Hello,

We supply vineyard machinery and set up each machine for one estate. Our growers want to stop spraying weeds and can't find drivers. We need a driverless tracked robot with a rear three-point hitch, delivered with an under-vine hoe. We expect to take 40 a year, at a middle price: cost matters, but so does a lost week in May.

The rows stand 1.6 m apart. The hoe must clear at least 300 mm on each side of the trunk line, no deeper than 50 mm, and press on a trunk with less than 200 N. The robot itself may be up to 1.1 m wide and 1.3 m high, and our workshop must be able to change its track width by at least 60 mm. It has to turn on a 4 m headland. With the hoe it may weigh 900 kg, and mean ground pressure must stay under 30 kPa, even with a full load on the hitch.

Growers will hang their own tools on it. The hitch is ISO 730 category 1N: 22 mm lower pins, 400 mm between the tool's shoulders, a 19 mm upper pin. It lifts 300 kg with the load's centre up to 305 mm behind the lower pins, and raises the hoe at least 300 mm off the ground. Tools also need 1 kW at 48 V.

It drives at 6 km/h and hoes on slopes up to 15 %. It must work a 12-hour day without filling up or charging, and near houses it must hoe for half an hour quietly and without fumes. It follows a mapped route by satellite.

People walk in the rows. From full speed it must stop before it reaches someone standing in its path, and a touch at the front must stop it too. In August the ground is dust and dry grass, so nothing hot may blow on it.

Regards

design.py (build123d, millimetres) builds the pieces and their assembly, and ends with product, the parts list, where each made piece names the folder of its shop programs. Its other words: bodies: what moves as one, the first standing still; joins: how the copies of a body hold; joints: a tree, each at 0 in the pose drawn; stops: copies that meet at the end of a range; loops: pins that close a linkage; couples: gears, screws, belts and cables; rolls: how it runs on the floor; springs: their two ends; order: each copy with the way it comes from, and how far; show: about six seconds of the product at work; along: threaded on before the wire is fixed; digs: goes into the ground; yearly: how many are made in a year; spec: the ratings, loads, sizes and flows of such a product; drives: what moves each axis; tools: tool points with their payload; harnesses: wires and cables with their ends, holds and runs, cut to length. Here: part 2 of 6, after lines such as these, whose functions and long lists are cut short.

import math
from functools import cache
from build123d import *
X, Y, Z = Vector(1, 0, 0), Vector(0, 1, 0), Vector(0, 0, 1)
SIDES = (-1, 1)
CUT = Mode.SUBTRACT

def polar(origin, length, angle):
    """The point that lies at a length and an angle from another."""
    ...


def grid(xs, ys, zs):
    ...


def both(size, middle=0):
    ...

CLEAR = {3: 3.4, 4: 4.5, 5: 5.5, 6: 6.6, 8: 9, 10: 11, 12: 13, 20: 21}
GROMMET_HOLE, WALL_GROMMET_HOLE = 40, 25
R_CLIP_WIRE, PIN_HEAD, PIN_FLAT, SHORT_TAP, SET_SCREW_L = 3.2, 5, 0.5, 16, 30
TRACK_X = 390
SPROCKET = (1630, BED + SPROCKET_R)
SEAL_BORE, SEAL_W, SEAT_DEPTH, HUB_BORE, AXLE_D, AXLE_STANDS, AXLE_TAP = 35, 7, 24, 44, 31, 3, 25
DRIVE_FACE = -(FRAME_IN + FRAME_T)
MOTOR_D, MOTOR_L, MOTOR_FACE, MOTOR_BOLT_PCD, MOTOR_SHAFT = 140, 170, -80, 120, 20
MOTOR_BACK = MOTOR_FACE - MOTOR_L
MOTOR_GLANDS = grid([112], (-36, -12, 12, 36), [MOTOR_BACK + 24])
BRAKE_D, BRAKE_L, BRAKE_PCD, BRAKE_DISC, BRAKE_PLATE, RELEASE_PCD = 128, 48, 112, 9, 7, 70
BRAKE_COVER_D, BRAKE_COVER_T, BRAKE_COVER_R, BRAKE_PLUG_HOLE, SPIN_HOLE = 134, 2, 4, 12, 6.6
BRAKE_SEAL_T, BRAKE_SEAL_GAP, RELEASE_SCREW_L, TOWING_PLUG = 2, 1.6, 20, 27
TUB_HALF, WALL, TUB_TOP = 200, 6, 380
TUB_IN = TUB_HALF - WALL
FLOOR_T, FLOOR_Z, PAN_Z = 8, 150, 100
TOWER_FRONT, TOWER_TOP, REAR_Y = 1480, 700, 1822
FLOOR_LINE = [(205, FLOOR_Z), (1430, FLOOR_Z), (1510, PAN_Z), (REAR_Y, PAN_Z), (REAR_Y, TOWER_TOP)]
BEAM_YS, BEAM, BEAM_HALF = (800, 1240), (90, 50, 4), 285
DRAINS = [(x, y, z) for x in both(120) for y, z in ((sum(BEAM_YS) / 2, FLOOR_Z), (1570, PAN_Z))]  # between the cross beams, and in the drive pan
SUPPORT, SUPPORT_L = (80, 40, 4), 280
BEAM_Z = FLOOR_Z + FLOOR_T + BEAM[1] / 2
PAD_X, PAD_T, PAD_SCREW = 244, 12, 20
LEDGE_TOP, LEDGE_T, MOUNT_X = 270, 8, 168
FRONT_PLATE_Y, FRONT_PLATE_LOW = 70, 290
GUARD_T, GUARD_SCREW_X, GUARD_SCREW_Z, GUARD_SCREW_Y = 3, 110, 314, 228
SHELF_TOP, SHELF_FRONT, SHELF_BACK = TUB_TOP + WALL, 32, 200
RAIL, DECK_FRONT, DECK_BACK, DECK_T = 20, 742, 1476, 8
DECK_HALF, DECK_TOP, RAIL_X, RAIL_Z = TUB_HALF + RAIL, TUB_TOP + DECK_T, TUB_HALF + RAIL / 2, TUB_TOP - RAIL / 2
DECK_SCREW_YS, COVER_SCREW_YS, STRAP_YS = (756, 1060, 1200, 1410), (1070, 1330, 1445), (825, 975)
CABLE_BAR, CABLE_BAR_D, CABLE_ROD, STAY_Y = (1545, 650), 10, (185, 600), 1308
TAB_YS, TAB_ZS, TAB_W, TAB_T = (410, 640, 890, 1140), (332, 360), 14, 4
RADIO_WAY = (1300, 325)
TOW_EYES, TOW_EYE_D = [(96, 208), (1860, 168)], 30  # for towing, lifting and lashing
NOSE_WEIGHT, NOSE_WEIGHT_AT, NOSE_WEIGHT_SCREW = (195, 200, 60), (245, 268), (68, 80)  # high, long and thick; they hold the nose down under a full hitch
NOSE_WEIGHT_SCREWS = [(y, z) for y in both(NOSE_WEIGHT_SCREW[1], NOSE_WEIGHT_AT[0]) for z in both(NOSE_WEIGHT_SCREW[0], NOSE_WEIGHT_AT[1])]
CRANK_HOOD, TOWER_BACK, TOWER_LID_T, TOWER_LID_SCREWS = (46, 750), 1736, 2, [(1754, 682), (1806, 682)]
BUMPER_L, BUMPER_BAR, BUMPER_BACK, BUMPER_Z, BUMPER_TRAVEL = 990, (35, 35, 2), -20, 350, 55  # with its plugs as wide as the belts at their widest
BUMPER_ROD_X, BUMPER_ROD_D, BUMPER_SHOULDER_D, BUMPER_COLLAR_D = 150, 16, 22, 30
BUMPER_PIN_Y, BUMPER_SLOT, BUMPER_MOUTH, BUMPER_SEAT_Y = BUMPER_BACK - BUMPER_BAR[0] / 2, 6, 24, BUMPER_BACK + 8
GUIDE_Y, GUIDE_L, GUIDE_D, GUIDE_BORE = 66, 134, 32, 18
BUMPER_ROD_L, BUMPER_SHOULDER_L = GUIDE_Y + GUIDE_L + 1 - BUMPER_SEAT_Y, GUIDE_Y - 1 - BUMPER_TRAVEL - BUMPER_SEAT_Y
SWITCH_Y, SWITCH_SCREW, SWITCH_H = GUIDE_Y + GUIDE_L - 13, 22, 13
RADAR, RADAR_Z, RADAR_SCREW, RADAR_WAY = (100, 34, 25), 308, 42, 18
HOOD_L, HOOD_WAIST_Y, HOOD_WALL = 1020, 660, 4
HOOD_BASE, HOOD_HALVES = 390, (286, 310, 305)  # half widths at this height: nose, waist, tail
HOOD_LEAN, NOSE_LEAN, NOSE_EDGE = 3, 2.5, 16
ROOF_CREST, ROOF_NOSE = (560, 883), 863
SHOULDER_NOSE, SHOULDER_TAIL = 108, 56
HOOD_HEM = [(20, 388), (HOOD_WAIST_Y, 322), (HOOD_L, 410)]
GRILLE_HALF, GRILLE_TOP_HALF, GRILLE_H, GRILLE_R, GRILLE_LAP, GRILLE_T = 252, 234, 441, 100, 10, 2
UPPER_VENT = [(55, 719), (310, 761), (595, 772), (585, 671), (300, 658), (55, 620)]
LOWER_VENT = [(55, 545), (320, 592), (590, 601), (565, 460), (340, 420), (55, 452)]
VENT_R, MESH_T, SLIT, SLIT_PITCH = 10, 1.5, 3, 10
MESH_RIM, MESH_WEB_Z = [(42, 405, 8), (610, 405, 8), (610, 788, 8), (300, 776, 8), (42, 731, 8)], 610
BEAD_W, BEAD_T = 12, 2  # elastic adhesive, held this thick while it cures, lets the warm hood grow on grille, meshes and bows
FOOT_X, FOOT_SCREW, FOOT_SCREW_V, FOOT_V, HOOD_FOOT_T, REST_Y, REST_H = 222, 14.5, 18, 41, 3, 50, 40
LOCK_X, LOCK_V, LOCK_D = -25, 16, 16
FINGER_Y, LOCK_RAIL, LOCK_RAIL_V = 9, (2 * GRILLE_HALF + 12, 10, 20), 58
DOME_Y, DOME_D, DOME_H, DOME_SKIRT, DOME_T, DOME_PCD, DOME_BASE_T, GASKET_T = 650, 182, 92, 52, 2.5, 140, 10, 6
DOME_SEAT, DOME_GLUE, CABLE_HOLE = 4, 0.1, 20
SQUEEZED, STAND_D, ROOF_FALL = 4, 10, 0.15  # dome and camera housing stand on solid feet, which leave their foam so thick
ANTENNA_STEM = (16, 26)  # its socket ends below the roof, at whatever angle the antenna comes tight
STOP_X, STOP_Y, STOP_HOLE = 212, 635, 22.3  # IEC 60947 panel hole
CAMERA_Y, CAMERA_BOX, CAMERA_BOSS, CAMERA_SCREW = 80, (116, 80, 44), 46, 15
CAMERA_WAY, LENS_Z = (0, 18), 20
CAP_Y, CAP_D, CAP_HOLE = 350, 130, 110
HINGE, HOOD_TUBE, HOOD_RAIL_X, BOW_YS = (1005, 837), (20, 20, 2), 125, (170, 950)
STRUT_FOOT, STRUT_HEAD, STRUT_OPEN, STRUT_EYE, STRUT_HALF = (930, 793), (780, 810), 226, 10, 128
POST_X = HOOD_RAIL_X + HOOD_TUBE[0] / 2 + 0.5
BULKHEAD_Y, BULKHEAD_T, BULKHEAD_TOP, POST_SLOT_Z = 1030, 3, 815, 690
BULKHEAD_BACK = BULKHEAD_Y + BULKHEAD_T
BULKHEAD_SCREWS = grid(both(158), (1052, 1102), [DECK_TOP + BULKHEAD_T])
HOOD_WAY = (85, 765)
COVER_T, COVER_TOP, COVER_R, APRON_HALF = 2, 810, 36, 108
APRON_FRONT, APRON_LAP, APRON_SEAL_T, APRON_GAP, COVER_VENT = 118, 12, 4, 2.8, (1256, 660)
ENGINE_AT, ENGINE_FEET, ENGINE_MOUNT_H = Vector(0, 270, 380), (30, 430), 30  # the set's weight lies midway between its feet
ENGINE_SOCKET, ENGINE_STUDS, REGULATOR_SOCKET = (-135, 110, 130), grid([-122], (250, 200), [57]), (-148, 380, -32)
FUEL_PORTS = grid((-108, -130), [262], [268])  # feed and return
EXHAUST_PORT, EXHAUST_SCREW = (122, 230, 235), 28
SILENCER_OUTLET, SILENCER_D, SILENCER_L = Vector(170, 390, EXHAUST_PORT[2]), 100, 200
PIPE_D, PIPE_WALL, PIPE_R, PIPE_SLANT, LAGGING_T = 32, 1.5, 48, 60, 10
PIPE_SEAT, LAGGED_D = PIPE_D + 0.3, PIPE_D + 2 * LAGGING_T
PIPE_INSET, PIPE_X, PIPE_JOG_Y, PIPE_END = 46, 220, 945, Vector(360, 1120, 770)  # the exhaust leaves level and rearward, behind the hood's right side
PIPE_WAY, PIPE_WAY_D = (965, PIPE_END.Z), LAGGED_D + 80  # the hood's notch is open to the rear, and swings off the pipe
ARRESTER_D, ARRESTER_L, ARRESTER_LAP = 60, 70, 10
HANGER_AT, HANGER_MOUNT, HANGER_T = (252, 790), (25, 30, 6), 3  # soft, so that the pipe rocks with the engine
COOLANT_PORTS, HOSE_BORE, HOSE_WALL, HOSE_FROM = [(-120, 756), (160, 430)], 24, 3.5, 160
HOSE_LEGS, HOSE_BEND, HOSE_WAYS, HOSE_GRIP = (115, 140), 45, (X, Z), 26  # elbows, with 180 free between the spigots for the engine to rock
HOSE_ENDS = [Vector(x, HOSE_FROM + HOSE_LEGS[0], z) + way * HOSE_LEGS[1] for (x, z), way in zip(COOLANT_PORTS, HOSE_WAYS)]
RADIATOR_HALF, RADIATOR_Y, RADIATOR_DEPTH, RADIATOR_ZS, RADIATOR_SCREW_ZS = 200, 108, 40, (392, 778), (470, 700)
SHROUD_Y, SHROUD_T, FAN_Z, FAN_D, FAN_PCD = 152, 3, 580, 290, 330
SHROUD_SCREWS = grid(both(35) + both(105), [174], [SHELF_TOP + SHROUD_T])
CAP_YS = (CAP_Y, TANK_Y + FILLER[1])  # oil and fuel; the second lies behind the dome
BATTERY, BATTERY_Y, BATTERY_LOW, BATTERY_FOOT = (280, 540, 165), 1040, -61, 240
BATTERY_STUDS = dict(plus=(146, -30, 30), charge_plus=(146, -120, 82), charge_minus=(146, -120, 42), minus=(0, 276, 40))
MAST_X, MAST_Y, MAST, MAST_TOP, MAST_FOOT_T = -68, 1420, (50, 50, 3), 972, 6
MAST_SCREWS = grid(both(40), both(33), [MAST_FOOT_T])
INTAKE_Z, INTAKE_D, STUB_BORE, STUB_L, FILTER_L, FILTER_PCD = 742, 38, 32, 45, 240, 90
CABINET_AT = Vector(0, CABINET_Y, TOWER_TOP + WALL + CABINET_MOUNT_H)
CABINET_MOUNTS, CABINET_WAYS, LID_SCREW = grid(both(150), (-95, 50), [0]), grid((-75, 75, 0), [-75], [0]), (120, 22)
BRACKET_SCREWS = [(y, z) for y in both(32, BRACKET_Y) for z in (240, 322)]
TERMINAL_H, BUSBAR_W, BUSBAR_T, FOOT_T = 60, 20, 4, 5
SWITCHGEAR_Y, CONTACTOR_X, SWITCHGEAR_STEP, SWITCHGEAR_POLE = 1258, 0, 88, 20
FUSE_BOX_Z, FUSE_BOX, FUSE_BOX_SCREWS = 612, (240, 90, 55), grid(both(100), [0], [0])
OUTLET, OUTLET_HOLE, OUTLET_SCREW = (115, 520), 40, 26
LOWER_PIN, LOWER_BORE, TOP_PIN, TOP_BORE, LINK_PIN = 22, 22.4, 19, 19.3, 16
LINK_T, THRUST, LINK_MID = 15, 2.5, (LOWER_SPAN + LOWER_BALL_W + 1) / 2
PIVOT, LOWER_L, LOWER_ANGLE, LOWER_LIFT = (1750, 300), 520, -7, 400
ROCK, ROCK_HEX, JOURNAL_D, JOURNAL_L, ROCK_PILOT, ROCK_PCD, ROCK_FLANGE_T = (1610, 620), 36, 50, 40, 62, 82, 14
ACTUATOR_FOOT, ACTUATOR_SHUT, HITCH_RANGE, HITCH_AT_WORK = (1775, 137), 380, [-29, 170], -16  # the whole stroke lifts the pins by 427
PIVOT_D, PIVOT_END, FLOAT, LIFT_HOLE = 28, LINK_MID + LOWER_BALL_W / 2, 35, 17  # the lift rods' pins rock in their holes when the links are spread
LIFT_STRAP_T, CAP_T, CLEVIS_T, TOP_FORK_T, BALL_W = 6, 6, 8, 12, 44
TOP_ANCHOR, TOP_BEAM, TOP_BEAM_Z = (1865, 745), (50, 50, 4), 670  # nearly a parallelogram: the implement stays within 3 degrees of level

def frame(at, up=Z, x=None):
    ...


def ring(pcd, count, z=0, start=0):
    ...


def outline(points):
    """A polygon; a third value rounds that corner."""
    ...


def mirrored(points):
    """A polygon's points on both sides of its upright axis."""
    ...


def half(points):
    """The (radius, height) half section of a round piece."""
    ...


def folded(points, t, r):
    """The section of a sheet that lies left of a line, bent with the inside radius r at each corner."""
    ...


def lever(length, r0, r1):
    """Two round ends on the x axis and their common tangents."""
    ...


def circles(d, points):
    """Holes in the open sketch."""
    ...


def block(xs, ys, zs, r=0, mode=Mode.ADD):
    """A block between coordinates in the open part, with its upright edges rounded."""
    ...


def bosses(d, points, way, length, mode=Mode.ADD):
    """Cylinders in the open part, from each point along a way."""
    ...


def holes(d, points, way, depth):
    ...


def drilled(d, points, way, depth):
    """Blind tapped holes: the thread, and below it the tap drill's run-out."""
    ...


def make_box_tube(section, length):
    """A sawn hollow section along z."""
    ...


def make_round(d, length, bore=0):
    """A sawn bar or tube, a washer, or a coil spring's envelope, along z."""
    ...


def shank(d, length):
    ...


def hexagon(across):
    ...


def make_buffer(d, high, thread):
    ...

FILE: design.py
def make_towing_plug():
    """Keeps the sun in mesh. Without it the sun is drawn out of its spline from outside the track, and a dead robot rolls free of its brakes."""
    with BuildPart() as plug:
        revolve(half([*shank(TOWING_PLUG, 8), (20, 0), (20, 3), (0, 3)]))
        extrude(hexagon(19), 10)
    return plug.part


def make_drive_carrier():
    """The input stage's planets on their carrier, with the sun of the output stage."""
    with BuildPart() as carrier:
        revolve(half([(8.05, 15.2), (16.5, 15.2), (16.5, 43), (55, 43), (55, 50), (8.05, 50)]))
        bosses(14, ring(78, 3, 50), Z, 17.8)
        bosses(53.4, ring(78, 3, 51), Z, 14)
    return carrier.part


def make_drive_sun():
    with BuildPart() as sun:
        revolve(half([(0, -72), (13.9, -72), (13.9, -45), (8, -45), (8, 50.2), (12, 50.2), (12, 67.8), (0, 67.8)]))
        extrude(Plane.XY.offset(-72) * hexagon(16), 20, mode=CUT)  # spline
        holes(6, [(0, 0, 67.8)], -Z, 12)  # for an M6 puller screw
    return sun.part


def make_motor_housing():
    r = MOTOR_D / 2
    with BuildPart() as housing:
        revolve(half([(11, MOTOR_BACK), (r, MOTOR_BACK), (r, MOTOR_FACE), (39.97, MOTOR_FACE), (39.97, MOTOR_FACE + 4), (11, MOTOR_FACE + 4),
                      (11, MOTOR_FACE - 4), (23.5, MOTOR_FACE - 4), (23.5, MOTOR_FACE - 18), (54, MOTOR_FACE - 18),
                      (54, MOTOR_BACK + 20), (23.5, MOTOR_BACK + 20), (23.5, MOTOR_BACK + 6), (11, MOTOR_BACK + 6)]))
        for k in range(6):
            z = MOTOR_FACE - 26 - 16 * k
            revolve(half([(r - 4, z), (r, z), (r, z + 8), (r - 4, z + 8)]), mode=CUT)  # cooling ribs
        block((56, 105), both(50), (MOTOR_BACK + 3, MOTOR_BACK + 45), 8)  # terminal box
        bosses(18, MOTOR_GLANDS, -X, 8)
        holes(8.5, ring(MOTOR_BOLT_PCD, 2, MOTOR_BACK, 90), Z, MOTOR_L)
        holes(14, ring(MOTOR_BOLT_PCD, 2, MOTOR_BACK, 90), Z, 9)
        holes(6, ring(BRAKE_PCD, 3, MOTOR_BACK), Z, 16)
    return housing.part


def make_motor_rotor():
    r = MOTOR_SHAFT / 2 - 0.02
    with BuildPart() as rotor:
        revolve(half([(0, MOTOR_BACK - 22), (r, MOTOR_BACK - 22), (r, MOTOR_BACK + 20.1), (13, MOTOR_BACK + 20.1), (13, MOTOR_BACK + 32), (33, MOTOR_BACK + 32),
                      (33, MOTOR_FACE - 30), (13, MOTOR_FACE - 30), (13, MOTOR_FACE - 18.1), (r, MOTOR_FACE - 18.1), (r, -72), (0, -72)]))
        extrude(Plane.XY.offset(-72) * hexagon(16), 19)  # spline
        block((0, r + 2.5), both(3), (MOTOR_BACK - 19, MOTOR_BACK - 1))  # key for the brake's hub
    return rotor.part


def make_brake_body():
    """Coil body, armature plate and spacer sleeves; z = 0 lies on the motor.

    The release screws are kept in two blind holes, where they hold the cover. Moved to the two counterbored holes, they draw the armature off the disc.
    """
    with BuildPart() as body:
        r = BRAKE_D / 2
        revolve(half([(17.5, BRAKE_DISC + 0.2), (r, BRAKE_DISC + 0.2), (r, BRAKE_DISC + BRAKE_PLATE), (r - 2, BRAKE_DISC + BRAKE_PLATE + 0.5),
                      (r, BRAKE_DISC + BRAKE_PLATE + 1), (r, BRAKE_L - 1.5), (r - 1.5, BRAKE_L), (17.5, BRAKE_L)]))
        bosses(10, ring(BRAKE_PCD, 3), Z, BRAKE_DISC + 1)
        holes(6.4, ring(BRAKE_PCD, 3), Z, BRAKE_L)
        holes(11, ring(BRAKE_PCD, 3, BRAKE_L), -Z, 8)
        holes(5, ring(RELEASE_PCD, 2, BRAKE_L), -Z, 22)
        for d, z in ((5, BRAKE_DISC), (CLEAR[5], BRAKE_DISC + BRAKE_PLATE), (10, BRAKE_DISC + 1 + RELEASE_SCREW_L)):
            holes(d, ring(RELEASE_PCD, 2, z, 45), Z, BRAKE_L)
    return body.part


def make_brake_disc():
    with BuildPart() as rotor:
        revolve(half([(MOTOR_SHAFT / 2, 0.1), (50, 0.1), (50, BRAKE_DISC + 0.1), (17, BRAKE_DISC + 0.1), (17, 20), (MOTOR_SHAFT / 2, 20)]))
        block((0, MOTOR_SHAFT / 2 + 2.8), both(3), (0, 20), mode=CUT)
    return rotor.part


def make_brake_cover():
    """z = 0 is the inside of its end, which lies on the brake's end gasket."""
    r, t = BRAKE_COVER_D / 2, BRAKE_COVER_T
    with BuildPart() as cover:
        revolve(Plane.XZ * folded([(SPIN_HOLE / 2, -t), (r + t, -t), (r + t, BRAKE_L)], t, BRAKE_COVER_R))
        holes(CLEAR[5], ring(RELEASE_PCD, 2), -Z, t)
        holes(BRAKE_PLUG_HOLE, ring(RELEASE_PCD, 1, start=-90), -Z, t)  # the coil's plug
    return cover.part


def make_brake_rim_gasket():
    return make_round(MOTOR_D + 2, BRAKE_SEAL_T, BRAKE_D + 2)


def make_brake_end_gasket():
    """Shuts the brake's bore, its release holes and the cover's centre hole, and seals round the screws and the coil's socket."""
    with BuildPart() as gasket:
        with BuildSketch():
            Circle(RELEASE_PCD / 2 + 12)
            circles(CLEAR[5], ring(RELEASE_PCD, 2))
            circles(BRAKE_PLUG_HOLE, ring(RELEASE_PCD, 1, start=90))
        extrude(amount=BRAKE_SEAL_T)
    return gasket.part


# ================================================================ chassis and bumper
def make_side_plate():
    low, pan, rear = FLOOR_Z - 8, PAN_Z - 8, REAR_Y + 10
    with BuildPart() as plate:
        with BuildSketch(Plane.YZ):
            add(outline([(62, TUB_TOP), (62, 184, 34), (182, low, 20), (1428, low, 20), (1508, pan, 20), (rear, pan, 15), (1894, 142, 30), (1894, 194, 30), (rear, 222, 12),
                         (rear, TOWER_TOP, 5), (TOWER_FRONT, TOWER_TOP), (TOWER_FRONT, TUB_TOP, 3)]))
            circles(TOW_EYE_D, TOW_EYES)
            with Locations(*[(y, BEAM_Z) for y in BEAM_YS]):
                RectangleRounded(BEAM[0] + 0.4, BEAM[1] + 0.4, 2 * BEAM[2], mode=CUT)
            with Locations((SPROCKET[0], SPROCKET[1] + 22)):
                RectangleRounded(MOTOR_D + 12, MOTOR_D + 56, 22, mode=CUT)
            circles(PIVOT_D + 0.3, [PIVOT])
            circles(ROCK_PILOT + 0.3, [ROCK])
            circles(6, [polar(ROCK, ROCK_PCD / 2, a) for a in range(45, 360, 90)])
            circles(6, BRACKET_SCREWS + TOWER_LID_SCREWS)
            circles(8, NOSE_WEIGHT_SCREWS)
            circles(WALL_GROMMET_HOLE, [RADIO_WAY])
            circles(CABLE_BAR_D + 0.2, [CABLE_BAR])
        extrude(amount=WALL)
    return plate.part


def make_floor():
    """Belly, drive pan and rear wall in one."""
    with BuildPart() as floor:
        extrude(Plane.YZ * folded(FLOOR_LINE, FLOOR_T, 10), TUB_IN, both=True)
        holes(OUTLET_HOLE, [(OUTLET[0], REAR_Y, OUTLET[1])], -Y, FLOOR_T)
        holes(5, grid(both(OUTLET_SCREW, OUTLET[0]), [REAR_Y], both(OUTLET_SCREW, OUTLET[1])), -Y, FLOOR_T)
        holes(6, grid(both(GUARD_SCREW_X), [GUARD_SCREW_Y], [FLOOR_Z]), Z, FLOOR_T)
        holes(50, [(0, 400, FLOOR_Z)], Z, FLOOR_T)  # oil drain
        holes(16, DRAINS, Z, FLOOR_T)  # water drains
    return floor.part


def make_cross_beam():
    with BuildPart() as beam:
        add(frame((-BEAM_HALF, 0, 0), X, Y) * make_box_tube(BEAM, 2 * BEAM_HALF))
        holes(CLEAR[12], [(x, 0, BEAM[1] / 2) for pad in both(PAD_X) for x in both(PAD_SCREW, pad)], -Z, BEAM[2])
    return beam.part


def make_clamp_pad():
    with BuildPart() as pad:
        block(both(38), both(28), (0, PAD_T), 6)
        holes(CLEAR[12], grid(both(PAD_SCREW), [0], [0]), Z, PAD_T)
    return pad.part


def make_support_beam():
    """Along z from the track frame. Two screws in its row of gauge holes draw it up against the cross beam's roof, on which the load bears."""
    w, h, r = SUPPORT
    with BuildPart() as beam:
        block(both(w / 2), both(h / 2), (0, SUPPORT_L), r)
        drilled(12, grid([0], [h / 2], [TRACK_X + DRIVE_FACE - PAD_X + k * PAD_SCREW for k in range(-2, 3)]), -Y, AXLE_TAP)
    return beam.part


def make_ledge():
    """Carries engine and battery; x = 0 is the line of their screws."""
    with BuildPart() as ledge:
        block(both(TUB_IN - MOUNT_X), (260, 1320), (0, LEDGE_T))
        holes(8, grid([0], [ENGINE_AT.Y + y for y in ENGINE_FEET] + [*both(BATTERY_FOOT, BATTERY_Y)], [0]), Z, LEDGE_T)
    return ledge.part


def make_front_plate():
    with BuildPart() as plate:
        block(both(TUB_IN), (0, WALL), (FRONT_PLATE_LOW, TUB_TOP))
        holes(GUIDE_D + 0.3, grid(both(BUMPER_ROD_X), [0], [BUMPER_Z]), Y, WALL)
        holes(6, grid(both(GUARD_SCREW_X), [0], [GUARD_SCREW_Z]), Y, WALL)
        holes(5, grid(both(RADAR_SCREW), [0], [RADAR_Z]), Y, WALL)
        holes(RADAR_WAY, [(0, 0, RADAR_Z)], Y, WALL)
    return plate.part


def make_front_guard():
    with BuildPart() as guard:
        extrude(Plane.YZ * folded([(245, FLOOR_Z), (190, FLOOR_Z), (FRONT_PLATE_Y, FRONT_PLATE_LOW - 3), (FRONT_PLATE_Y, 326)], GUARD_T, 4), TUB_IN - 8, both=True)
        holes(CLEAR[6], grid(both(GUARD_SCREW_X), [FRONT_PLATE_Y], [GUARD_SCREW_Z]), -Y, GUARD_T)
        holes(CLEAR[6], grid(both(RADAR_SCREW), [FRONT_PLATE_Y], [RADAR_Z]), -Y, GUARD_T)
        holes(RADAR_WAY, [(0, FRONT_PLATE_Y, RADAR_Z)], -Y, GUARD_T)
        holes(8, grid(both(GUARD_SCREW_X), [GUARD_SCREW_Y], [FLOOR_Z]), -Z, GUARD_T)
    return guard.part


def make_nose_weight():
    """Sawn from flat bar; x is up, and z = 0 lies on the outside of the side plate."""
    high, length, t = NOSE_WEIGHT
    up, along = NOSE_WEIGHT_SCREW
    with BuildPart() as weight:
        block(both(high / 2), both(length / 2), (0, t))
        holes(CLEAR[8], grid(both(up), both(along), [0]), Z, t)
    return weight.part


def make_nose_shelf():
    """Carries the radiator and the hood's rests; the hood's lock hooks under its finger."""
    edge, finger = FOOT_X + 30, both(5, LOCK_X)
    back = mirrored([(edge, 80, 12), (TUB_HALF + 10, SHELF_BACK, 8)])
    with BuildPart() as shelf:
        with BuildSketch():
            add(outline([(-edge, SHELF_FRONT, 12), (finger[0], SHELF_FRONT, 3), (finger[0], FINGER_Y), (finger[1], FINGER_Y), (finger[1], SHELF_FRONT, 3), (edge, SHELF_FRONT, 12),
                         *back]))
            circles(8, grid(both(FOOT_X), [REST_Y], [0]))
            circles(6, SHROUD_SCREWS)
            circles(4, [(x, SWITCH_Y) for rod in both(BUMPER_ROD_X) for x in both(SWITCH_SCREW, rod)])
        extrude(amount=WALL)
    return shelf.part


def make_deck_rail():
    with BuildPart() as rail:
        block(both(RAIL / 2), (DECK_FRONT, DECK_BACK), both(RAIL / 2))
        holes(6, grid([0], (*DECK_SCREW_YS, STAY_Y), [RAIL / 2]), -Z, RAIL)
        holes(6, grid([RAIL / 2], COVER_SCREW_YS + STRAP_YS, [0]), -X, RAIL)
    return rail.part


def make_tower_top():
    edge, left, right = TUB_HALF + 1, MAST_X - 60, MAST_X + 60
    with BuildPart() as top:
        with BuildSketch():
            add(outline([(-edge, TOWER_FRONT), (left, MAST_Y - 50, 15), (right, MAST_Y - 50, 15), (right + 70, TOWER_FRONT, 15), (edge, TOWER_FRONT),
                         *mirrored([(edge, TOWER_BACK), (120, TOWER_BACK, 8), (120, 1675, 8)])]))
            circles(6, [(MAST_X + x, MAST_Y + y) for x, y, _ in MAST_SCREWS])
            circles(6, [CABINET_AT + p for p in CABINET_MOUNTS])
            circles(GROMMET_HOLE + 16, [CABINET_AT + p for p in CABINET_WAYS])
        extrude(amount=WALL)
    return top.part


def make_tower_lid():
    """Roofs the drive tower behind the cabinet; the cranks rise into its hump."""
    (x, top), t = CRANK_HOOD, TOWER_LID_T
    line = mirrored([(-TUB_HALF, TOWER_TOP - 30), (-TUB_HALF, TOWER_TOP + t), (-x - 14, TOWER_TOP + t), (-x, top)])
    with BuildPart() as lid:
        extrude(Plane.XZ.offset(-TOWER_BACK - 1) * folded(line, t, t), REAR_Y - TOWER_BACK - 3, dir=Y)
        extrude(Plane.YZ * folded([(REAR_Y - 10, top), (REAR_Y + 1, top), (REAR_Y + 1, TOWER_TOP)], t, t), x - 4, both=True)
        holes(7.5, [(-TRACK_X, *p) for p in TOWER_LID_SCREWS], X, 2 * TRACK_X)
    return lid.part


def make_tie_tab():
    """A bridge for a cable tie, welded on by its two legs at x = 0."""
    with BuildPart() as tab:
        extrude(outline([(0, -25), (TAB_W, -25, 4), (TAB_W, 25, 4), (0, 25), (0, 6), (TAB_W - 5, 6, 2), (TAB_W - 5, -6, 2), (0, -6)]), TAB_T / 2, both=True)
    return tab.part


def make_lug(reach, root, r, hole, t):
    """A welded lug; origin in its hole, its foot at x = -reach."""
    with BuildPart() as lug:
        with BuildSketch():
            add(outline([(-reach, -root), (r, -r, r - 4), (r, r, r - 4), (-reach, root)]))
            Circle(hole / 2, mode=CUT)
        extrude(amount=t)
    return lug.part


def make_actuator_lug():
    """Origin in its hole; it is welded into the corner of pan and rear wall."""
    wall, pan = REAR_Y - FLOOR_T - ACTUATOR_FOOT[0], PAN_Z + FLOOR_T - ACTUATOR_FOOT[1]
    with BuildPart() as lug:
        with BuildSketch():
            add(outline([(-70, pan), (wall - 11, pan), (wall, pan + 11), (wall, 17), (-16, 19, 20), (-70, pan + 6)]))
            Circle(LINK_PIN / 2, mode=CUT)
        extrude(amount=LINK_T)
    return lug.part


def make_top_link_lug():
    """Origin in its hole; it is welded over the top beam's rear edge."""
    back, top = REAR_Y + TOP_BEAM[0] - TOP_ANCHOR[0], TOP_BEAM_Z + TOP_BEAM[1] / 2 - TOP_ANCHOR[1]
    with BuildPart() as lug:
        with BuildSketch():
            add(outline([(back - 42, top), (back, top, 6), (back, top - 42), (27, top - 42, 10), (27, 26, 21), (-25, 26, 21)]))
            Circle(TOP_BORE / 2, mode=CUT)
        extrude(amount=TOP_FORK_T)
    return lug.part


def make_bumper_bar():
    """Pinned to both rods, the right one in a slot: pushed at one end it tilts, and can't jam them."""
    size, _, wall = BUMPER_BAR
    with BuildPart() as bar:
        add(frame((-BUMPER_L / 2, 0, 0), X, Y) * make_box_tube(BUMPER_BAR, BUMPER_L))
        for plane, d, depth in ((Plane.XY.offset(-size / 2), 8, size), (Plane.XZ.offset(-size / 2), BUMPER_MOUTH, wall)):
            with BuildSketch(plane):
                with Locations((-BUMPER_ROD_X, 0)):
                    Circle(d / 2)
                with Locations((BUMPER_ROD_X, 0)):
                    SlotCenterToCenter(2 * BUMPER_SLOT, d)
            extrude(amount=depth, mode=CUT)
    return bar.part


def make_bumper_rod():
    """z = 0 is the spring's seat on its collar; its eye lies inside the bar."""
    shoulder, collar, r, pin = BUMPER_SHOULDER_D / 2, BUMPER_COLLAR_D / 2, BUMPER_ROD_D / 2 - 0.05, BUMPER_PIN_Y - BUMPER_SEAT_Y
    with BuildPart() as rod:
        revolve(half([(0, pin - 10), (r - 1, pin - 10), (r, pin - 9), (r, -4), (collar, -4), (collar, 0), (shoulder, 0), (shoulder, BUMPER_SHOULDER_L), (r, BUMPER_SHOULDER_L),
                      (r, BUMPER_ROD_L - 1), (r - 1, BUMPER_ROD_L), (0, BUMPER_ROD_L)]))
        drilled(8, [(0, 0, BUMPER_ROD_L)], -Z, SHORT_TAP)
        holes(8, [(-collar, 0, pin)], X, 2 * collar)
    return rod.part


def make_guide_bush():
    with BuildPart() as bush:
        revolve(half([(BUMPER_ROD_D / 2, -1), (12, -1), (12, 0), (GUIDE_BORE / 2, 0), (GUIDE_BORE / 2, 16), (BUMPER_ROD_D / 2, 16)]))
    return bush.part


def make_tube_plug(section):
    size, _, wall = section
    with BuildPart() as plug:
        block(both(size / 2), both(size / 2), (0, 5), 2 * wall)
        block(both(size / 2 - wall), both(size / 2 - wall), (-14, 0), wall)
        block(both(size / 2 - 2 * wall), both(size / 2 - 2 * wall), (-14, 0), mode=CUT)
    return plug.part


def make_bumper_switch():
    with BuildPart() as switch:
        block(both(SWITCH_SCREW + 6), both(12), (-SWITCH_H, 0), 3)
        holes(CLEAR[4], grid(both(SWITCH_SCREW), [0], [0]), -Z, SWITCH_H)
    return switch.part


def make_radar():
    w, h, d = RADAR
    with BuildPart() as radar:
        block(both(w / 2), both(h / 2), (0, FOOT_T), 6)
        block(both(RADAR_SCREW - 8), both(h / 2), (FOOT_T, d), 4)
        chamfer(radar.edges().group_by(Axis.Z)[-1], 2)
        holes(CLEAR[5], grid(both(RADAR_SCREW), [0], [0]), Z, FOOT_T)
    return radar.part


# ================================================================ hood
NOSE = Plane((0, 0, HOOD_BASE), x_dir=X, z_dir=(0, *polar((0, 0), 1, 180 - NOSE_LEAN)))


def roof_height(y):
    return ROOF_CREST[1] - (ROOF_CREST[1] - ROOF_NOSE) * (y / ROOF_CREST[0] - 1) ** 2


def on_roof(x, y):
    return frame((x, y, roof_height(y)), (0, roof_height(y - 0.5) - roof_height(y + 0.5), 1), X)


def hood_section(y, inset, low):
    nose, waist, tail = HOOD_HALVES
    ahead = 1 - y / HOOD_WAIST_Y
    width = waist + (nose - waist) * ahead if ahead > 0 else waist + (tail - waist) * (y - HOOD_WAIST_Y) / (HOOD_L - HOOD_WAIST_Y)
    shoulder = SHOULDER_TAIL + (SHOULDER_NOSE - SHOULDER_TAIL) * max(ahead, 0) ** 2
    top, lean = roof_height(y) - inset, math.tan(math.radians(HOOD_LEAN))
    side = [(width - inset - (low - HOOD_BASE) * lean, low), (width - inset - (top - HOOD_BASE) * lean, top, shoulder - inset)]
    return Plane.XZ.offset(-y) * outline(mirrored(side))


@cache
def hood_body(inset, low, tail=HOOD_L):
    """The hood's outer form, or the form that lies an inset within it."""
    with BuildPart() as body:
        for start, end in ((-30, HOOD_WAIST_Y), (HOOD_WAIST_Y, tail)):
            loft([hood_section(start + (end - start) * k / 3, inset, low) for k in range(4)])
        split(bisect_by=NOSE.offset(-inset), keep=Keep.BOTTOM)
        fillet([e for e in body.faces().sort_by(Axis.Y)[0].edges() if e.center().Z > low + 1], NOSE_EDGE - inset)
    return body.part


def grille_outline(lap, low):
    foot = GRILLE_HALF + (GRILLE_TOP_HALF - GRILLE_HALF) * low / GRILLE_H
    return outline(mirrored([(foot + lap, low), (GRILLE_TOP_HALF + lap, GRILLE_H + lap, GRILLE_R + lap)]))


def vent_outline(points):
    with BuildSketch() as vent:
        with BuildLine():
            ThreePointArc(*points[:3])
            Line(points[2], points[3])
            ThreePointArc(*points[3:])
            Line(points[5], points[0])
        make_face()
        fillet(vent.vertices(), VENT_R)
    return vent.sketch


def pipe_way_outline():
    with BuildSketch() as way:
        SlotCenterPoint((HOOD_L, PIPE_WAY[1]), PIPE_WAY, PIPE_WAY_D)
    return way.sketch


def make_hood():
    low = HOOD_HEM[1][1] - 10
    with BuildPart() as hood:
        add(hood_body(0, low))
        add(hood_body(HOOD_WALL, low - 10), mode=CUT)
        extrude(Plane.YZ * outline([(-40, HOOD_HEM[0][1]), *HOOD_HEM, (HOOD_L + 40, HOOD_HEM[2][1]), (HOOD_L + 40, 0), (-40, 0)]), TRACK_X, both=True, mode=CUT)
        extrude(NOSE * grille_outline(0, -30), 2 * HOOD_WALL, dir=Y, both=True, mode=CUT)
        for vent in (UPPER_VENT, LOWER_VENT):
            extrude(Plane.YZ * vent_outline(vent), TRACK_X, both=True, mode=CUT)
        extrude(Plane.YZ * pipe_way_outline(), TRACK_X, dir=X, mode=CUT)
        holes(CAP_HOLE, grid([0], CAP_YS, [ROOF_CREST[1]]), -Z, 20)
        for d, place in roof_holes():
            with Locations(place):
                Cylinder(d / 2, 4 * HOOD_WALL, mode=CUT)
    return hood.part


def roof_holes():
    dome, camera = on_roof(0, DOME_Y), on_roof(0, CAMERA_Y)
    return [*[(STOP_HOLE, on_roof(x, STOP_Y)) for x in both(STOP_X)],
            *[(CLEAR[5], dome * Pos(p)) for p in ring(DOME_PCD, 4, start=45)], (CABLE_HOLE, dome),
            *[(CLEAR[4], camera * Pos(x, 0)) for x in both(CAMERA_BOSS) + both(CAMERA_SCREW)], (CABLE_HOLE, camera * Pos(CAMERA_WAY))]


def make_grille():
    with BuildPart() as grille:
        with BuildSketch():
            add(grille_outline(GRILLE_LAP, -4))
            for row in range(37):
                v = 68 + row * SLIT_PITCH
                reach = GRILLE_TOP_HALF - 8 - GRILLE_R + math.sqrt(GRILLE_R ** 2 - max(v + 8 + GRILLE_R - GRILLE_H, 0) ** 2)
                with Locations((0, v)), GridLocations(2 * reach / 3, 0, 3, 1):
                    Rectangle(2 * reach / 3 - 6, SLIT, mode=CUT)
            circles(CLEAR[6], [(x, FOOT_SCREW_V) for foot in both(FOOT_X) for x in both(FOOT_SCREW, foot)])
            circles(LOCK_D + 0.3, [(LOCK_X, LOCK_V)])
        extrude(amount=GRILLE_T)
    return grille.part


def make_vent_mesh():
    """Lies behind both vents of a side; x is the hood's y, y its height."""
    with BuildSketch() as slits:
        with Locations((320, 600)), GridLocations(1.5 * SLIT_PITCH, 0, 32, 1):
            Rectangle(SLIT, 400)
        add(vent_outline(UPPER_VENT) + vent_outline(LOWER_VENT), mode=Mode.INTERSECT)
    with BuildPart() as mesh:
        with BuildSketch():
            add(outline(MESH_RIM))
            add(slits.sketch, mode=CUT)
        extrude(amount=MESH_T / 2, both=True)
    return mesh.part


def make_grille_bead():
    with BuildPart() as bead:
        with BuildSketch():
            add(grille_outline(GRILLE_LAP, 0))
            add(grille_outline(0, -30), mode=CUT)
        extrude(amount=BEAD_T)
    return bead.part


def make_vent_bead():
    """Round a mesh's rim, and along the web between the two vents."""
    front, back = [y for y, _, _ in MESH_RIM[:2]]
    with BuildPart() as bead:
        with BuildSketch():
            add(outline(MESH_RIM))
            offset(amount=-BEAD_W, kind=Kind.INTERSECTION, mode=CUT)
            with Locations(((front + back) / 2, MESH_WEB_Z)):
                Rectangle(back - front, BEAD_W)
        extrude(amount=BEAD_T / 2, both=True)
    return bead.part

def make_bow_bead():
    """z = 0 lies on the bow."""
    with BuildPart() as bead:
        block(both(HOOD_RAIL_X + HOOD_TUBE[0] / 2), both(BEAD_W / 2), (0, BEAD_T))
    return bead.part


def make_hood_foot():
    """In the nose's plane; z = 0 lies on the back of the grille."""
    with BuildPart() as foot:
        extrude(Plane.YZ * folded([(6, 0), (FOOT_V, 0), (FOOT_V, -58)][::-1], HOOD_FOOT_T, 4), 26, both=True)
        holes(CLEAR[6], grid(both(FOOT_SCREW), [FOOT_SCREW_V], [0]), -Z, HOOD_FOOT_T)
    return foot.part


def make_lock_rail():
    """Bonded behind the grille from one side of the hood to the other, so that a pull can't spring the lock's hook off its finger."""
    length, high, deep = LOCK_RAIL
    with BuildPart() as rail:
        block(both(length / 2), both(high / 2), (-deep, 0))
    return rail.part


def make_lock_barrel():
    with BuildPart() as barrel:
        revolve(half([(5.1, -14), (LOCK_D / 2, -14), (LOCK_D / 2, 0), (10, 0), (9, 2), (5.1, 2)]))
    return barrel.part


def make_panel_nut(thread, across, high):
    with BuildPart() as nut:
        extrude(hexagon(across), high)
        Hole(thread / 2)
    return nut.part


def make_lock_plug():
    with BuildPart() as plug:
        bosses(10, [(0, 0, 2)], -Z, 20)
        block(both(3), both(0.8), (-2, 2), mode=CUT)
    return plug.part


def make_lock_hook():
    reach = math.hypot(HOOD_BASE + LOCK_V - TUB_TOP, 5) - 0.5
    with BuildPart() as hook:
        with BuildSketch(Plane.XY.offset(-17.2)):
            SlotArc(CenterArc((0, 0), reach + 4, 0, -112), 8)
            add(lever(reach + 3, 9, 5))
            Circle(5, mode=CUT)
        extrude(amount=3)
    return hook.part


def make_hood_rail():
    """Origin on the hinge."""
    with BuildPart() as rail:
        add(frame((0, 12, 0), -Y, X) * make_box_tube(HOOD_TUBE, HINGE[0] - BOW_YS[0] + 32))
        holes(8, [(HOOD_TUBE[0] / 2, 0, 0)], -X, HOOD_TUBE[0])
    return rail.part


def make_strut_lug():
    return make_lug(HINGE[1] + 4 - STRUT_HEAD[1], 22, 12, 8, WALL)


def dome_line(inset):
    """The dome's half section: a drafted skirt under a spherical cap."""
    r = DOME_D / 2 - inset
    with BuildSketch(Plane.XZ) as section:
        with BuildLine():
            edge, top = (r - 3, DOME_SKIRT - inset / 2), (0, DOME_H - inset)
            Polyline(top, (0, 0), (r, 0), edge)
            TangentArc(top, edge, tangent=(1, 0))
        make_face()
        fillet(section.vertices().sort_by_distance((*edge, 0))[0], 24 - inset)
    return section.sketch


def make_dome():
    with BuildPart() as dome:
        revolve(dome_line(0))
        revolve(dome_line(DOME_T), mode=CUT)
    return dome.part


def make_dome_base():
    spigot = DOME_D / 2 - DOME_T - 0.5
    with BuildPart() as base:
        revolve(half([(0, 0), (DOME_D / 2 - 1, 0), (DOME_D / 2 - 1, DOME_SEAT), (spigot, DOME_SEAT), (spigot, DOME_BASE_T), (0, DOME_BASE_T)]))
        Hole(ANTENNA_STEM[0] / 2)
        holes(5, ring(DOME_PCD, 4, start=45), Z, DOME_BASE_T)
    return base.part


def make_dome_gasket():
    with BuildPart() as gasket:
        with BuildSketch():
            Circle(DOME_D / 2 - 3)
            Circle(DOME_PCD / 2 - 12, mode=CUT)
            circles(STAND_D + 0.5, ring(DOME_PCD, 4, start=45))
        extrude(amount=GASKET_T)
    return gasket.part


def make_antenna():
    with BuildPart() as antenna:
        revolve(half([*shank(*ANTENNA_STEM), (60, 0), (60, 3), (72, 8), (72, 17), (60, 35, 20), (0, 47)]))
    return antenna.part


def make_stop_body():
    with BuildPart() as body:
        revolve(half([(0, -13), (11, -13), (11, 0), (15, 0), (15, 21, 1.2), (9.2, 21), (9.2, 14), (0, 14)]))
    return body.part


def make_stop_head():
    with BuildPart() as head:
        revolve(half([(0, 19), (9.1, 19), (9.1, 26), (20, 26, 1.5), (20, 44, 7), (0, 44)]))
    return head.part


def make_stop_contacts():
    with BuildPart() as contacts:
        block(both(15), both(15), (-19, -13), 2)
        for x in both(5):
            block(both(4.85, x), both(19), (-47, -19))
    return contacts.part


def make_camera_housing():
    w, d, h = CAMERA_BOX
    with BuildPart() as housing:
        block(both(w / 2), both(d / 2), (0, h), 14)
        fillet(housing.edges().group_by(Axis.Z)[-1], 7)
        block(both(w / 2 - 3), both(d / 2 - 3), (0, h - 4), 11, CUT)
        for x in both(CAMERA_BOSS + 2):
            block(both(8, x), both(6), (0, h - 4), 3)
        bosses(STAND_D, grid(both(CAMERA_BOSS), [0], [0]), -Z, SQUEEZED)
        holes(3.3, grid(both(CAMERA_BOSS), [0], [-SQUEEZED]), Z, 18)
        holes(20.4, [(0, -d / 2, LENS_Z - SQUEEZED)], Y, 3)
    return housing.part


def make_camera_gasket():
    w, d, _ = CAMERA_BOX
    with BuildPart() as gasket:
        with BuildSketch():
            RectangleRounded(w, d, 14)
            RectangleRounded(2 * CAMERA_BOSS - 16, d - 14, 6, mode=CUT)
            circles(STAND_D + 0.5, grid(both(CAMERA_BOSS), [0], [0]))
        extrude(amount=GASKET_T)
    return gasket.part


def make_camera():
    with BuildPart() as camera:
        block(both(22), (-20, 30), (0, 38), 3)
        bosses(20, [(0, -20, LENS_Z)], -Y, 14)
        holes(4, grid(both(CAMERA_SCREW), [0], [0]), Z, 9)
    return camera.part


def make_service_cap():
    r, hole = CAP_D / 2, CAP_HOLE / 2
    with BuildPart() as cap:
        revolve(half([(0, 6), (r - 4, 6), (r, 3), (r, 0), (hole, 0), (hole, -HOOD_WALL), (hole + 2, -HOOD_WALL), (hole - 1, -9), (hole - 5, -9), (hole - 5, 2), (0, 2)]))
    return cap.part


def make_strut_tube():
    """Along x from its eye."""
    with BuildPart() as tube:
        Cylinder(8, STRUT_EYE)
        bosses(8, [(0, 0, 0)], X, 20)
        bosses(18, [(20, 0, 0)], X, STRUT_HALF - 20)
        holes(8.1, [(STRUT_HALF, 0, 0)], -X, STRUT_HALF - 22)
        Hole(8.1 / 2)
    return tube.part


def make_strut_rod():
    with BuildPart() as rod:
        Cylinder(8, STRUT_EYE)
        bosses(8, [(0, 0, 0)], X, STRUT_HALF)
        Hole(8.1 / 2)
    return rod.part


def make_bulkhead():
    with BuildPart() as bulkhead:
        extrude(Plane.YZ * folded([(BULKHEAD_Y, BULKHEAD_TOP), (BULKHEAD_Y, DECK_TOP), (BULKHEAD_Y + 85, DECK_TOP)], BULKHEAD_T, 3), 185, both=True)
        extrude(Plane.XZ.offset(-BULKHEAD_Y) * outline(mirrored([(296, DECK_TOP + 25, 10), (275, BULKHEAD_TOP, 20)])), BULKHEAD_T, dir=Y)
        for x in both(POST_X + WALL / 2):
            block(both(WALL / 2 + 0.2, x), (BULKHEAD_Y, BULKHEAD_BACK), (POST_SLOT_Z, BULKHEAD_TOP), mode=CUT)
        with BuildSketch(Plane.XZ.offset(-BULKHEAD_BACK)):
            with Locations(*[(x, z) for x in both(252) for z in range(460, 780, 30)]):
                SlotOverall(36, 10)  # cooling air leaves here
            with Locations((MAST_X, INTAKE_Z)):
                Circle(INTAKE_D / 2 + 8)
                with PolarLocations(FILTER_PCD / 2, 2):
                    Circle(CLEAR[6] / 2)
            with Locations(*[(x, FUSE_BOX_Z) for x, _, _ in FUSE_BOX_SCREWS]):
                Circle(CLEAR[6] / 2)
            with Locations(HOOD_WAY):
                Circle(GROMMET_HOLE / 2)
            with Locations(HANGER_AT):
                Circle(CLEAR[HANGER_MOUNT[2]] / 2)
            with Locations(*[(x, CABLE_ROD[1]) for x in both(CABLE_ROD[0])]):
                Circle(CABLE_BAR_D / 2 + 0.1)
        extrude(amount=BULKHEAD_T, mode=CUT)
        holes(CLEAR[6], BULKHEAD_SCREWS, -Z, BULKHEAD_T)
    return bulkhead.part


def make_hinge_post():
    foot, nose = DECK_TOP + BULKHEAD_T, STRUT_FOOT[0] - 13
    with BuildPart() as post:
        with BuildSketch(Plane.YZ):
            add(outline([(BULKHEAD_BACK, foot + 8), (BULKHEAD_BACK + 8, foot), (1108, foot), (1060, 800, 10), (BULKHEAD_BACK, 806, 5), (HINGE[0] + 12, HINGE[1] + 14, 12),
                         (HINGE[0] - 14, HINGE[1] + 14, 12), (HINGE[0] - 14, STRUT_FOOT[1] + 20, 6), (nose, STRUT_FOOT[1] + 13, 10), (nose, STRUT_FOOT[1] - 13, 10),
                         (HINGE[0], 745, 10), (HINGE[0], POST_SLOT_Z, 10), (BULKHEAD_BACK, POST_SLOT_Z)]))
            circles(8, [HINGE, STRUT_FOOT])
        extrude(amount=WALL)
    return post.part


def make_rod_stay():
    """Carries the free end of a cable rod; z = 0 is the deck's top."""
    x = CABLE_ROD[0] + CABLE_BAR_D / 2
    with BuildPart() as stay:
        extrude(Plane.XZ * folded([(x, CABLE_ROD[1] + 8 - DECK_TOP), (x, 0), (DECK_HALF - 1, 0)], FOOT_T, FOOT_T), 10, both=True)
        holes(CLEAR[6], [(RAIL_X, 0, 0)], Z, FOOT_T)
    return stay.part


def make_rear_cover():
    low, front = RAIL_Z - 12, BULKHEAD_BACK + 3
    with BuildPart() as cover:
        line = [(-DECK_HALF, low), (-DECK_HALF, COVER_TOP), (DECK_HALF, COVER_TOP), (DECK_HALF, low)]
        extrude(Plane.XZ.offset(-front) * folded(line, COVER_T, COVER_R), DECK_BACK - front, dir=Y)
        block(both(APRON_HALF, MAST_X), (MAST_Y - APRON_FRONT, DECK_BACK + 20), (COVER_TOP, COVER_TOP + COVER_T), 6, CUT)
        with BuildSketch(Plane.YZ):
            with Locations(COVER_VENT), GridLocations(170, 22, 2, 5):
                SlotOverall(150, 6)
            with Locations(*[(y, RAIL_Z) for y in COVER_SCREW_YS]):
                Circle(7.5 / 2)
        extrude(amount=TRACK_X, both=True, mode=CUT)
        with BuildSketch(Plane.YZ):
            with Locations((SWITCHGEAR_Y, low)):
                SlotOverall(160, 30, rotation=90)  # the isolator's handle
        extrude(amount=TRACK_X, mode=CUT)
    return cover.part


def make_vent_baffle():
    """Hangs behind the rear cover's slots and turns spray down its wall; origin in their middle, on the cover's inside."""
    with BuildPart() as baffle:
        extrude(Plane.XZ * folded([(-10, -80), (-10, 52), (0, 68), (0, 92)], COVER_T, COVER_T), 180, both=True)
    return baffle.part


# ================================================================ engine bay
def engine_feet():
    return grid(both(MOUNT_X), ENGINE_FEET, [LEDGE_TOP + ENGINE_MOUNT_H - ENGINE_AT.Z])


def set_feet(feet):
    """A pair of feet in the open part."""
    for x, y, z in feet:
        block(sorted((math.copysign(80, x), math.copysign(MOUNT_X + 20, x))), both(20, y), (z, z + 12), 8)
    holes(CLEAR[8], feet, Z, 12)


def exhaust_screws():
    x, y, z = EXHAUST_PORT
    return grid([x], [y], both(EXHAUST_SCREW, z))


def make_engine():
    """Two-cylinder diesel; origin on the crankshaft at the block's front face."""
    top, low = spigots = [end - way * HOSE_GRIP - ENGINE_AT for end, way in zip(HOSE_ENDS, HOSE_WAYS)]
    intake = INTAKE_Z - ENGINE_AT.Z
    with BuildPart() as engine:
        extrude(Plane.XZ * outline(mirrored([(100, -70), (100, 60, 30), (78, 110, 30), (78, 200)])), 270, dir=Y)  # block
        block(both(85), (20, 250), (-145, -70), 25)  # sump
        block(both(92), (10, 250), (200, 285), 12)  # head
        block((-40, 62), (30, 235), (285, 340), 22)  # rocker cover
        bosses(36, [(0, CAP_Y - ENGINE_AT.Y, 340)], Z, 22)  # oil filler
        extrude(Plane.XZ * outline([(-98, -60, 20), (70, -60, 20), (70, 120, 40), (-98, 120, 40)]), 18, dir=-Y)  # gear case
        bosses(100, [(0, -18, 0)], -Y, 22)  # crank pulley
        bosses(80, [(0, 0, 165)], -Y, 40)  # water pump
        bosses(290, [(0, 270, 0)], Y, 60)  # flywheel housing
        block((-135, -78), (50, 170), (80, 185), 10)  # injection pump
        bosses(16, grid([-66], (80, 160), [285]), Z, 42)  # injectors
        bosses(62, [(-122, 130, 20)], Y, 140)  # starter
        bosses(66, [(100, 130, 10)], X, 70)  # oil filter
        bosses(60, [(-118, 215, 180)], Z, 100)  # fuel filter
        bosses(8, FUEL_PORTS, -Y, 24)
        for at in ENGINE_STUDS:
            stud(at, Z, 8)
        block((92, 144), (50, EXHAUST_PORT[1]), both(40, EXHAUST_PORT[2]), 4)  # exhaust manifold
        bosses(44, [top + (60, 0, 17)], -Z, 140)  # thermostat housing
        bosses(30, [low + (16, 0, 55)], -X, 110)  # water pipe
        bosses(48, [(MAST_X, 220, 285)], Z, intake - 262)  # inlet manifold
        bosses(INTAKE_D, [(MAST_X, 220, intake)], Y, 65)
        set_feet(engine_feet()[::2])
        holes(8, exhaust_screws(), -Y, 18)
        holes(28, [EXHAUST_PORT], -Y, 120)
        for spigot, way in zip(spigots, HOSE_WAYS):
            bosses(HOSE_BORE, [spigot], way, 55)
            holes(HOSE_BORE - 5, [spigot], way, 50)
        holes(INTAKE_D - 5, [(MAST_X, 285, intake)], -Y, 65)
    return engine.part


def generator_stud(pole):
    x, _, z = BATTERY_STUDS[f"charge_{pole}"]
    return x, 380, LEDGE_TOP + z + 24 - ENGINE_AT.Z


def make_generator():
    with BuildPart() as generator:
        with BuildSketch(Plane.XZ.offset(-330)):
            Circle(125)
            with PolarLocations(125, 24):
                Rectangle(20, 14, mode=CUT)
        extrude(amount=-125)
        bosses(280, [(0, 330, 0)], Y, 14)
        block((100, 140), (350, 450), (-60, 40), 6)  # rectifier
        block((REGULATOR_SOCKET[0] - 11, -105), (350, REGULATOR_SOCKET[1]), both(14, REGULATOR_SOCKET[2]), 3)  # regulator
        set_feet(engine_feet()[1::2])
        for pole in ("plus", "minus"):
            stud(generator_stud(pole), X, 8)
    return generator.part


def make_silencer():
    """Its baffles are left off"""
    x, y, z = EXHAUST_PORT
    with BuildPart() as silencer:
        block(both(20, x), (y, y + 8), both(40, z))
        bosses(32, [EXHAUST_PORT], Y, 130)
        bosses(SILENCER_D, [SILENCER_OUTLET], -X, SILENCER_L)
        holes(SILENCER_D - 2 * PIPE_WALL, [SILENCER_OUTLET - X * PIPE_WALL], -X, SILENCER_L - 2 * PIPE_WALL)
        holes(28, [EXHAUST_PORT], Y, 130)
        holes(PIPE_SEAT, [SILENCER_OUTLET], -X, PIPE_WALL)
        holes(CLEAR[8], exhaust_screws(), Y, 8)
    return silencer.part


def tail_pipe_corners():
    """Out of the silencer, up over the tank, out through the hood's side and rearward."""
    outlet, slope = ENGINE_AT + SILENCER_OUTLET, math.tan(math.radians(PIPE_SLANT))
    x, _, z = PIPE_END
    return [outlet - X * PIPE_INSET, Vector(PIPE_X, outlet.Y, outlet.Z), Vector(PIPE_X, outlet.Y + (z - outlet.Z) / slope, z),
            Vector(PIPE_X, PIPE_JOG_Y, z), Vector(x, PIPE_JOG_Y + (x - PIPE_X) / slope, z), PIPE_END]


def along_tail_pipe(corners, d, bore):
    with BuildPart() as tube:
        with BuildLine() as path:
            FilletPolyline(*corners, radius=PIPE_R)
        with BuildSketch(Plane(corners[0], z_dir=X)):
            Circle(d / 2)
            Circle(bore / 2, mode=CUT)
        sweep(path=path.line)
    return tube.part


def make_tail_pipe():
    """One length of tube, with no joint over the tank."""
    return along_tail_pipe(tail_pipe_corners(), PIPE_D, PIPE_D - 2 * PIPE_WALL)


def make_pipe_lagging():
    """A soft sleeve, captive between silencer and hanger."""
    first, *bends, last = tail_pipe_corners()
    return along_tail_pipe([first + X * (PIPE_INSET + 1), *bends, Vector(last.X, BULKHEAD_BACK + HANGER_MOUNT[1] - 3, last.Z)], LAGGED_D, PIPE_D)


def hanger_reach():
    return Vector(HANGER_AT[0] - PIPE_END.X, 0, HANGER_AT[1] - PIPE_END.Z)


def make_pipe_hanger():
    """Origin on the pipe. It is long and thin, which keeps the heat from its mount."""
    reach = hanger_reach().length
    with BuildPart() as hanger:
        with BuildSketch():
            add(lever(reach, LAGGED_D / 2, HANGER_MOUNT[0] / 2))
            circles(PIPE_SEAT, [(0, 0)])
            circles(CLEAR[HANGER_MOUNT[2]], [(reach, 0)])
        extrude(amount=HANGER_T)
    return hanger.part


def make_hanger_mount():
    """A bobbin with a stud at each end."""
    with BuildPart() as mount:
        add(make_buffer(*HANGER_MOUNT))
        mirror(about=Plane.XY.offset(HANGER_MOUNT[1] / 2))
    return mount.part


def make_spark_arrester():
    """z = 0 is the pipe's end; the vanes that spin the sparks out are left off"""
    front, back = -ARRESTER_LAP, ARRESTER_L - ARRESTER_LAP
    with BuildPart() as arrester:
        bosses(ARRESTER_D, [(0, 0, front)], Z, ARRESTER_L)
        extrude(frame((0, 0, (front + back) / 2), Y) * hexagon(17), ARRESTER_D / 2 + 8)  # clean-out plug
        holes(ARRESTER_D - 2 * PIPE_WALL, [(0, 0, front + PIPE_WALL)], Z, ARRESTER_L - 2 * PIPE_WALL)
        Hole(PIPE_SEAT / 2)
    return arrester.part


def make_radiator():
    low, high = RADIATOR_ZS
    ports = [(x, RADIATOR_DEPTH / 2, z) for x, z in COOLANT_PORTS]
    with BuildPart() as radiator:
        block(both(RADIATOR_HALF), both(RADIATOR_DEPTH / 2), RADIATOR_ZS, 4)
        with Locations((0, 0, (low + high) / 2 + 5)), GridLocations(15, 0, 24, 1):
            Box(4, RADIATOR_DEPTH, high - low - 115, mode=CUT)  # air ways of the core
        bosses(42, [(60, 0, high)], Z, 18)
        bosses(HOSE_BORE, ports, Y, 56)
        holes(HOSE_BORE - 5, [(x, 0, z) for x, _, z in ports], Y, 80)
        for side in SIDES:
            holes(6, grid([side * RADIATOR_HALF], [0], RADIATOR_SCREW_ZS), X * -side, 14)
    return radiator.part


def make_shroud():
    """Its lip shuts the gap above the core, so that the fan draws through the radiator."""
    edge, front, top = RADIATOR_HALF + SHROUD_T, RADIATOR_Y - 14, 742
    with BuildPart() as shroud:
        extrude(Plane.XY.offset(412) * folded([(edge, front), (edge, SHROUD_Y), (-edge, SHROUD_Y), (-edge, front)], SHROUD_T, 3), 322, dir=Z)
        extrude(Plane.YZ * folded([(SHROUD_Y - SHROUD_T, 420), (SHROUD_Y - SHROUD_T, SHELF_TOP), (SHELF_BACK - 4, SHELF_TOP)], SHROUD_T, 3), RADIATOR_HALF - 10, both=True)
        extrude(Plane.YZ * folded([(SHROUD_Y, top - 12), (SHROUD_Y, top), (RADIATOR_Y + RADIATOR_DEPTH / 2 + 1, top)], SHROUD_T, 3), RADIATOR_HALF - 10, both=True)
        with BuildSketch(Plane.XZ.offset(-SHROUD_Y)):
            with Locations((0, FAN_Z)):
                Circle(FAN_D / 2)
                with PolarLocations(FAN_PCD / 2, 4, 45):
                    Circle(CLEAR[6] / 2)
            with Locations(COOLANT_PORTS[1]):
                Circle(21)
        extrude(amount=SHROUD_T, mode=CUT)
        holes(CLEAR[6], grid([-edge], [RADIATOR_Y], RADIATOR_SCREW_ZS), X, 2 * edge)
        holes(CLEAR[6], SHROUD_SCREWS, -Z, SHROUD_T)
    return shroud.part


def make_fan_frame():
    with BuildPart() as fan:
        bosses(FAN_D + 14, [(0, 0, 0)], Z, 42)
        bosses(32, ring(FAN_PCD, 4, start=45), Z, 14)
        holes(FAN_D, [(0, 0, 0)], Z, 42)
        with Locations((0, 0, 39)), PolarLocations(FAN_D / 4 + 2, 8):
            Box(FAN_D / 2, 8, 6)
        for d in range(124, FAN_D, 24):  # finger guard
            add(Pos(0, 0, 38) * make_round(d, 4, d - 5))
        bosses(100, [(0, 0, 30)], Z, 36)
        holes(6, ring(FAN_PCD, 4, start=45), Z, 14)
    return fan.part


def make_fan_wheel():
    with BuildPart() as wheel:
        bosses(104, [(0, 0, 4)], Z, 26)
        with Locations((0, 0, 17)), PolarLocations(92, 7):
            Box(94, 48, 2.5, rotation=(25, 0, 0))
    return wheel.part


def make_hose(spigot, length):
    """Its bore is stretched over the spigots."""
    return make_round(spigot + 2 * HOSE_WALL, length, spigot - 0.5)


def make_coolant_hose():
    """A moulded elbow, along z from the radiator and then along x."""
    with BuildPart() as hose:
        with BuildLine(Plane.XZ) as path:
            FilletPolyline((0, 0), (0, HOSE_LEGS[0]), HOSE_LEGS[::-1], radius=HOSE_BEND)
        with BuildSketch():
            Circle(HOSE_BORE / 2 + HOSE_WALL)
            Circle(HOSE_BORE / 2 - 0.25, mode=CUT)
        sweep(path=path.line)
    return hose.part


def make_hose_clip(spigot):
    inside = spigot + 2 * HOSE_WALL - 0.6
    with BuildPart() as clip:
        Cylinder(inside / 2 + 0.8, 9)
        block(both(8), (-inside / 2 - 9, 2 - inside / 2), both(5), 2)  # worm housing
        bosses(7, [(8, -inside / 2 - 5, 0)], X, 6)
        Hole(inside / 2)
    return clip.part
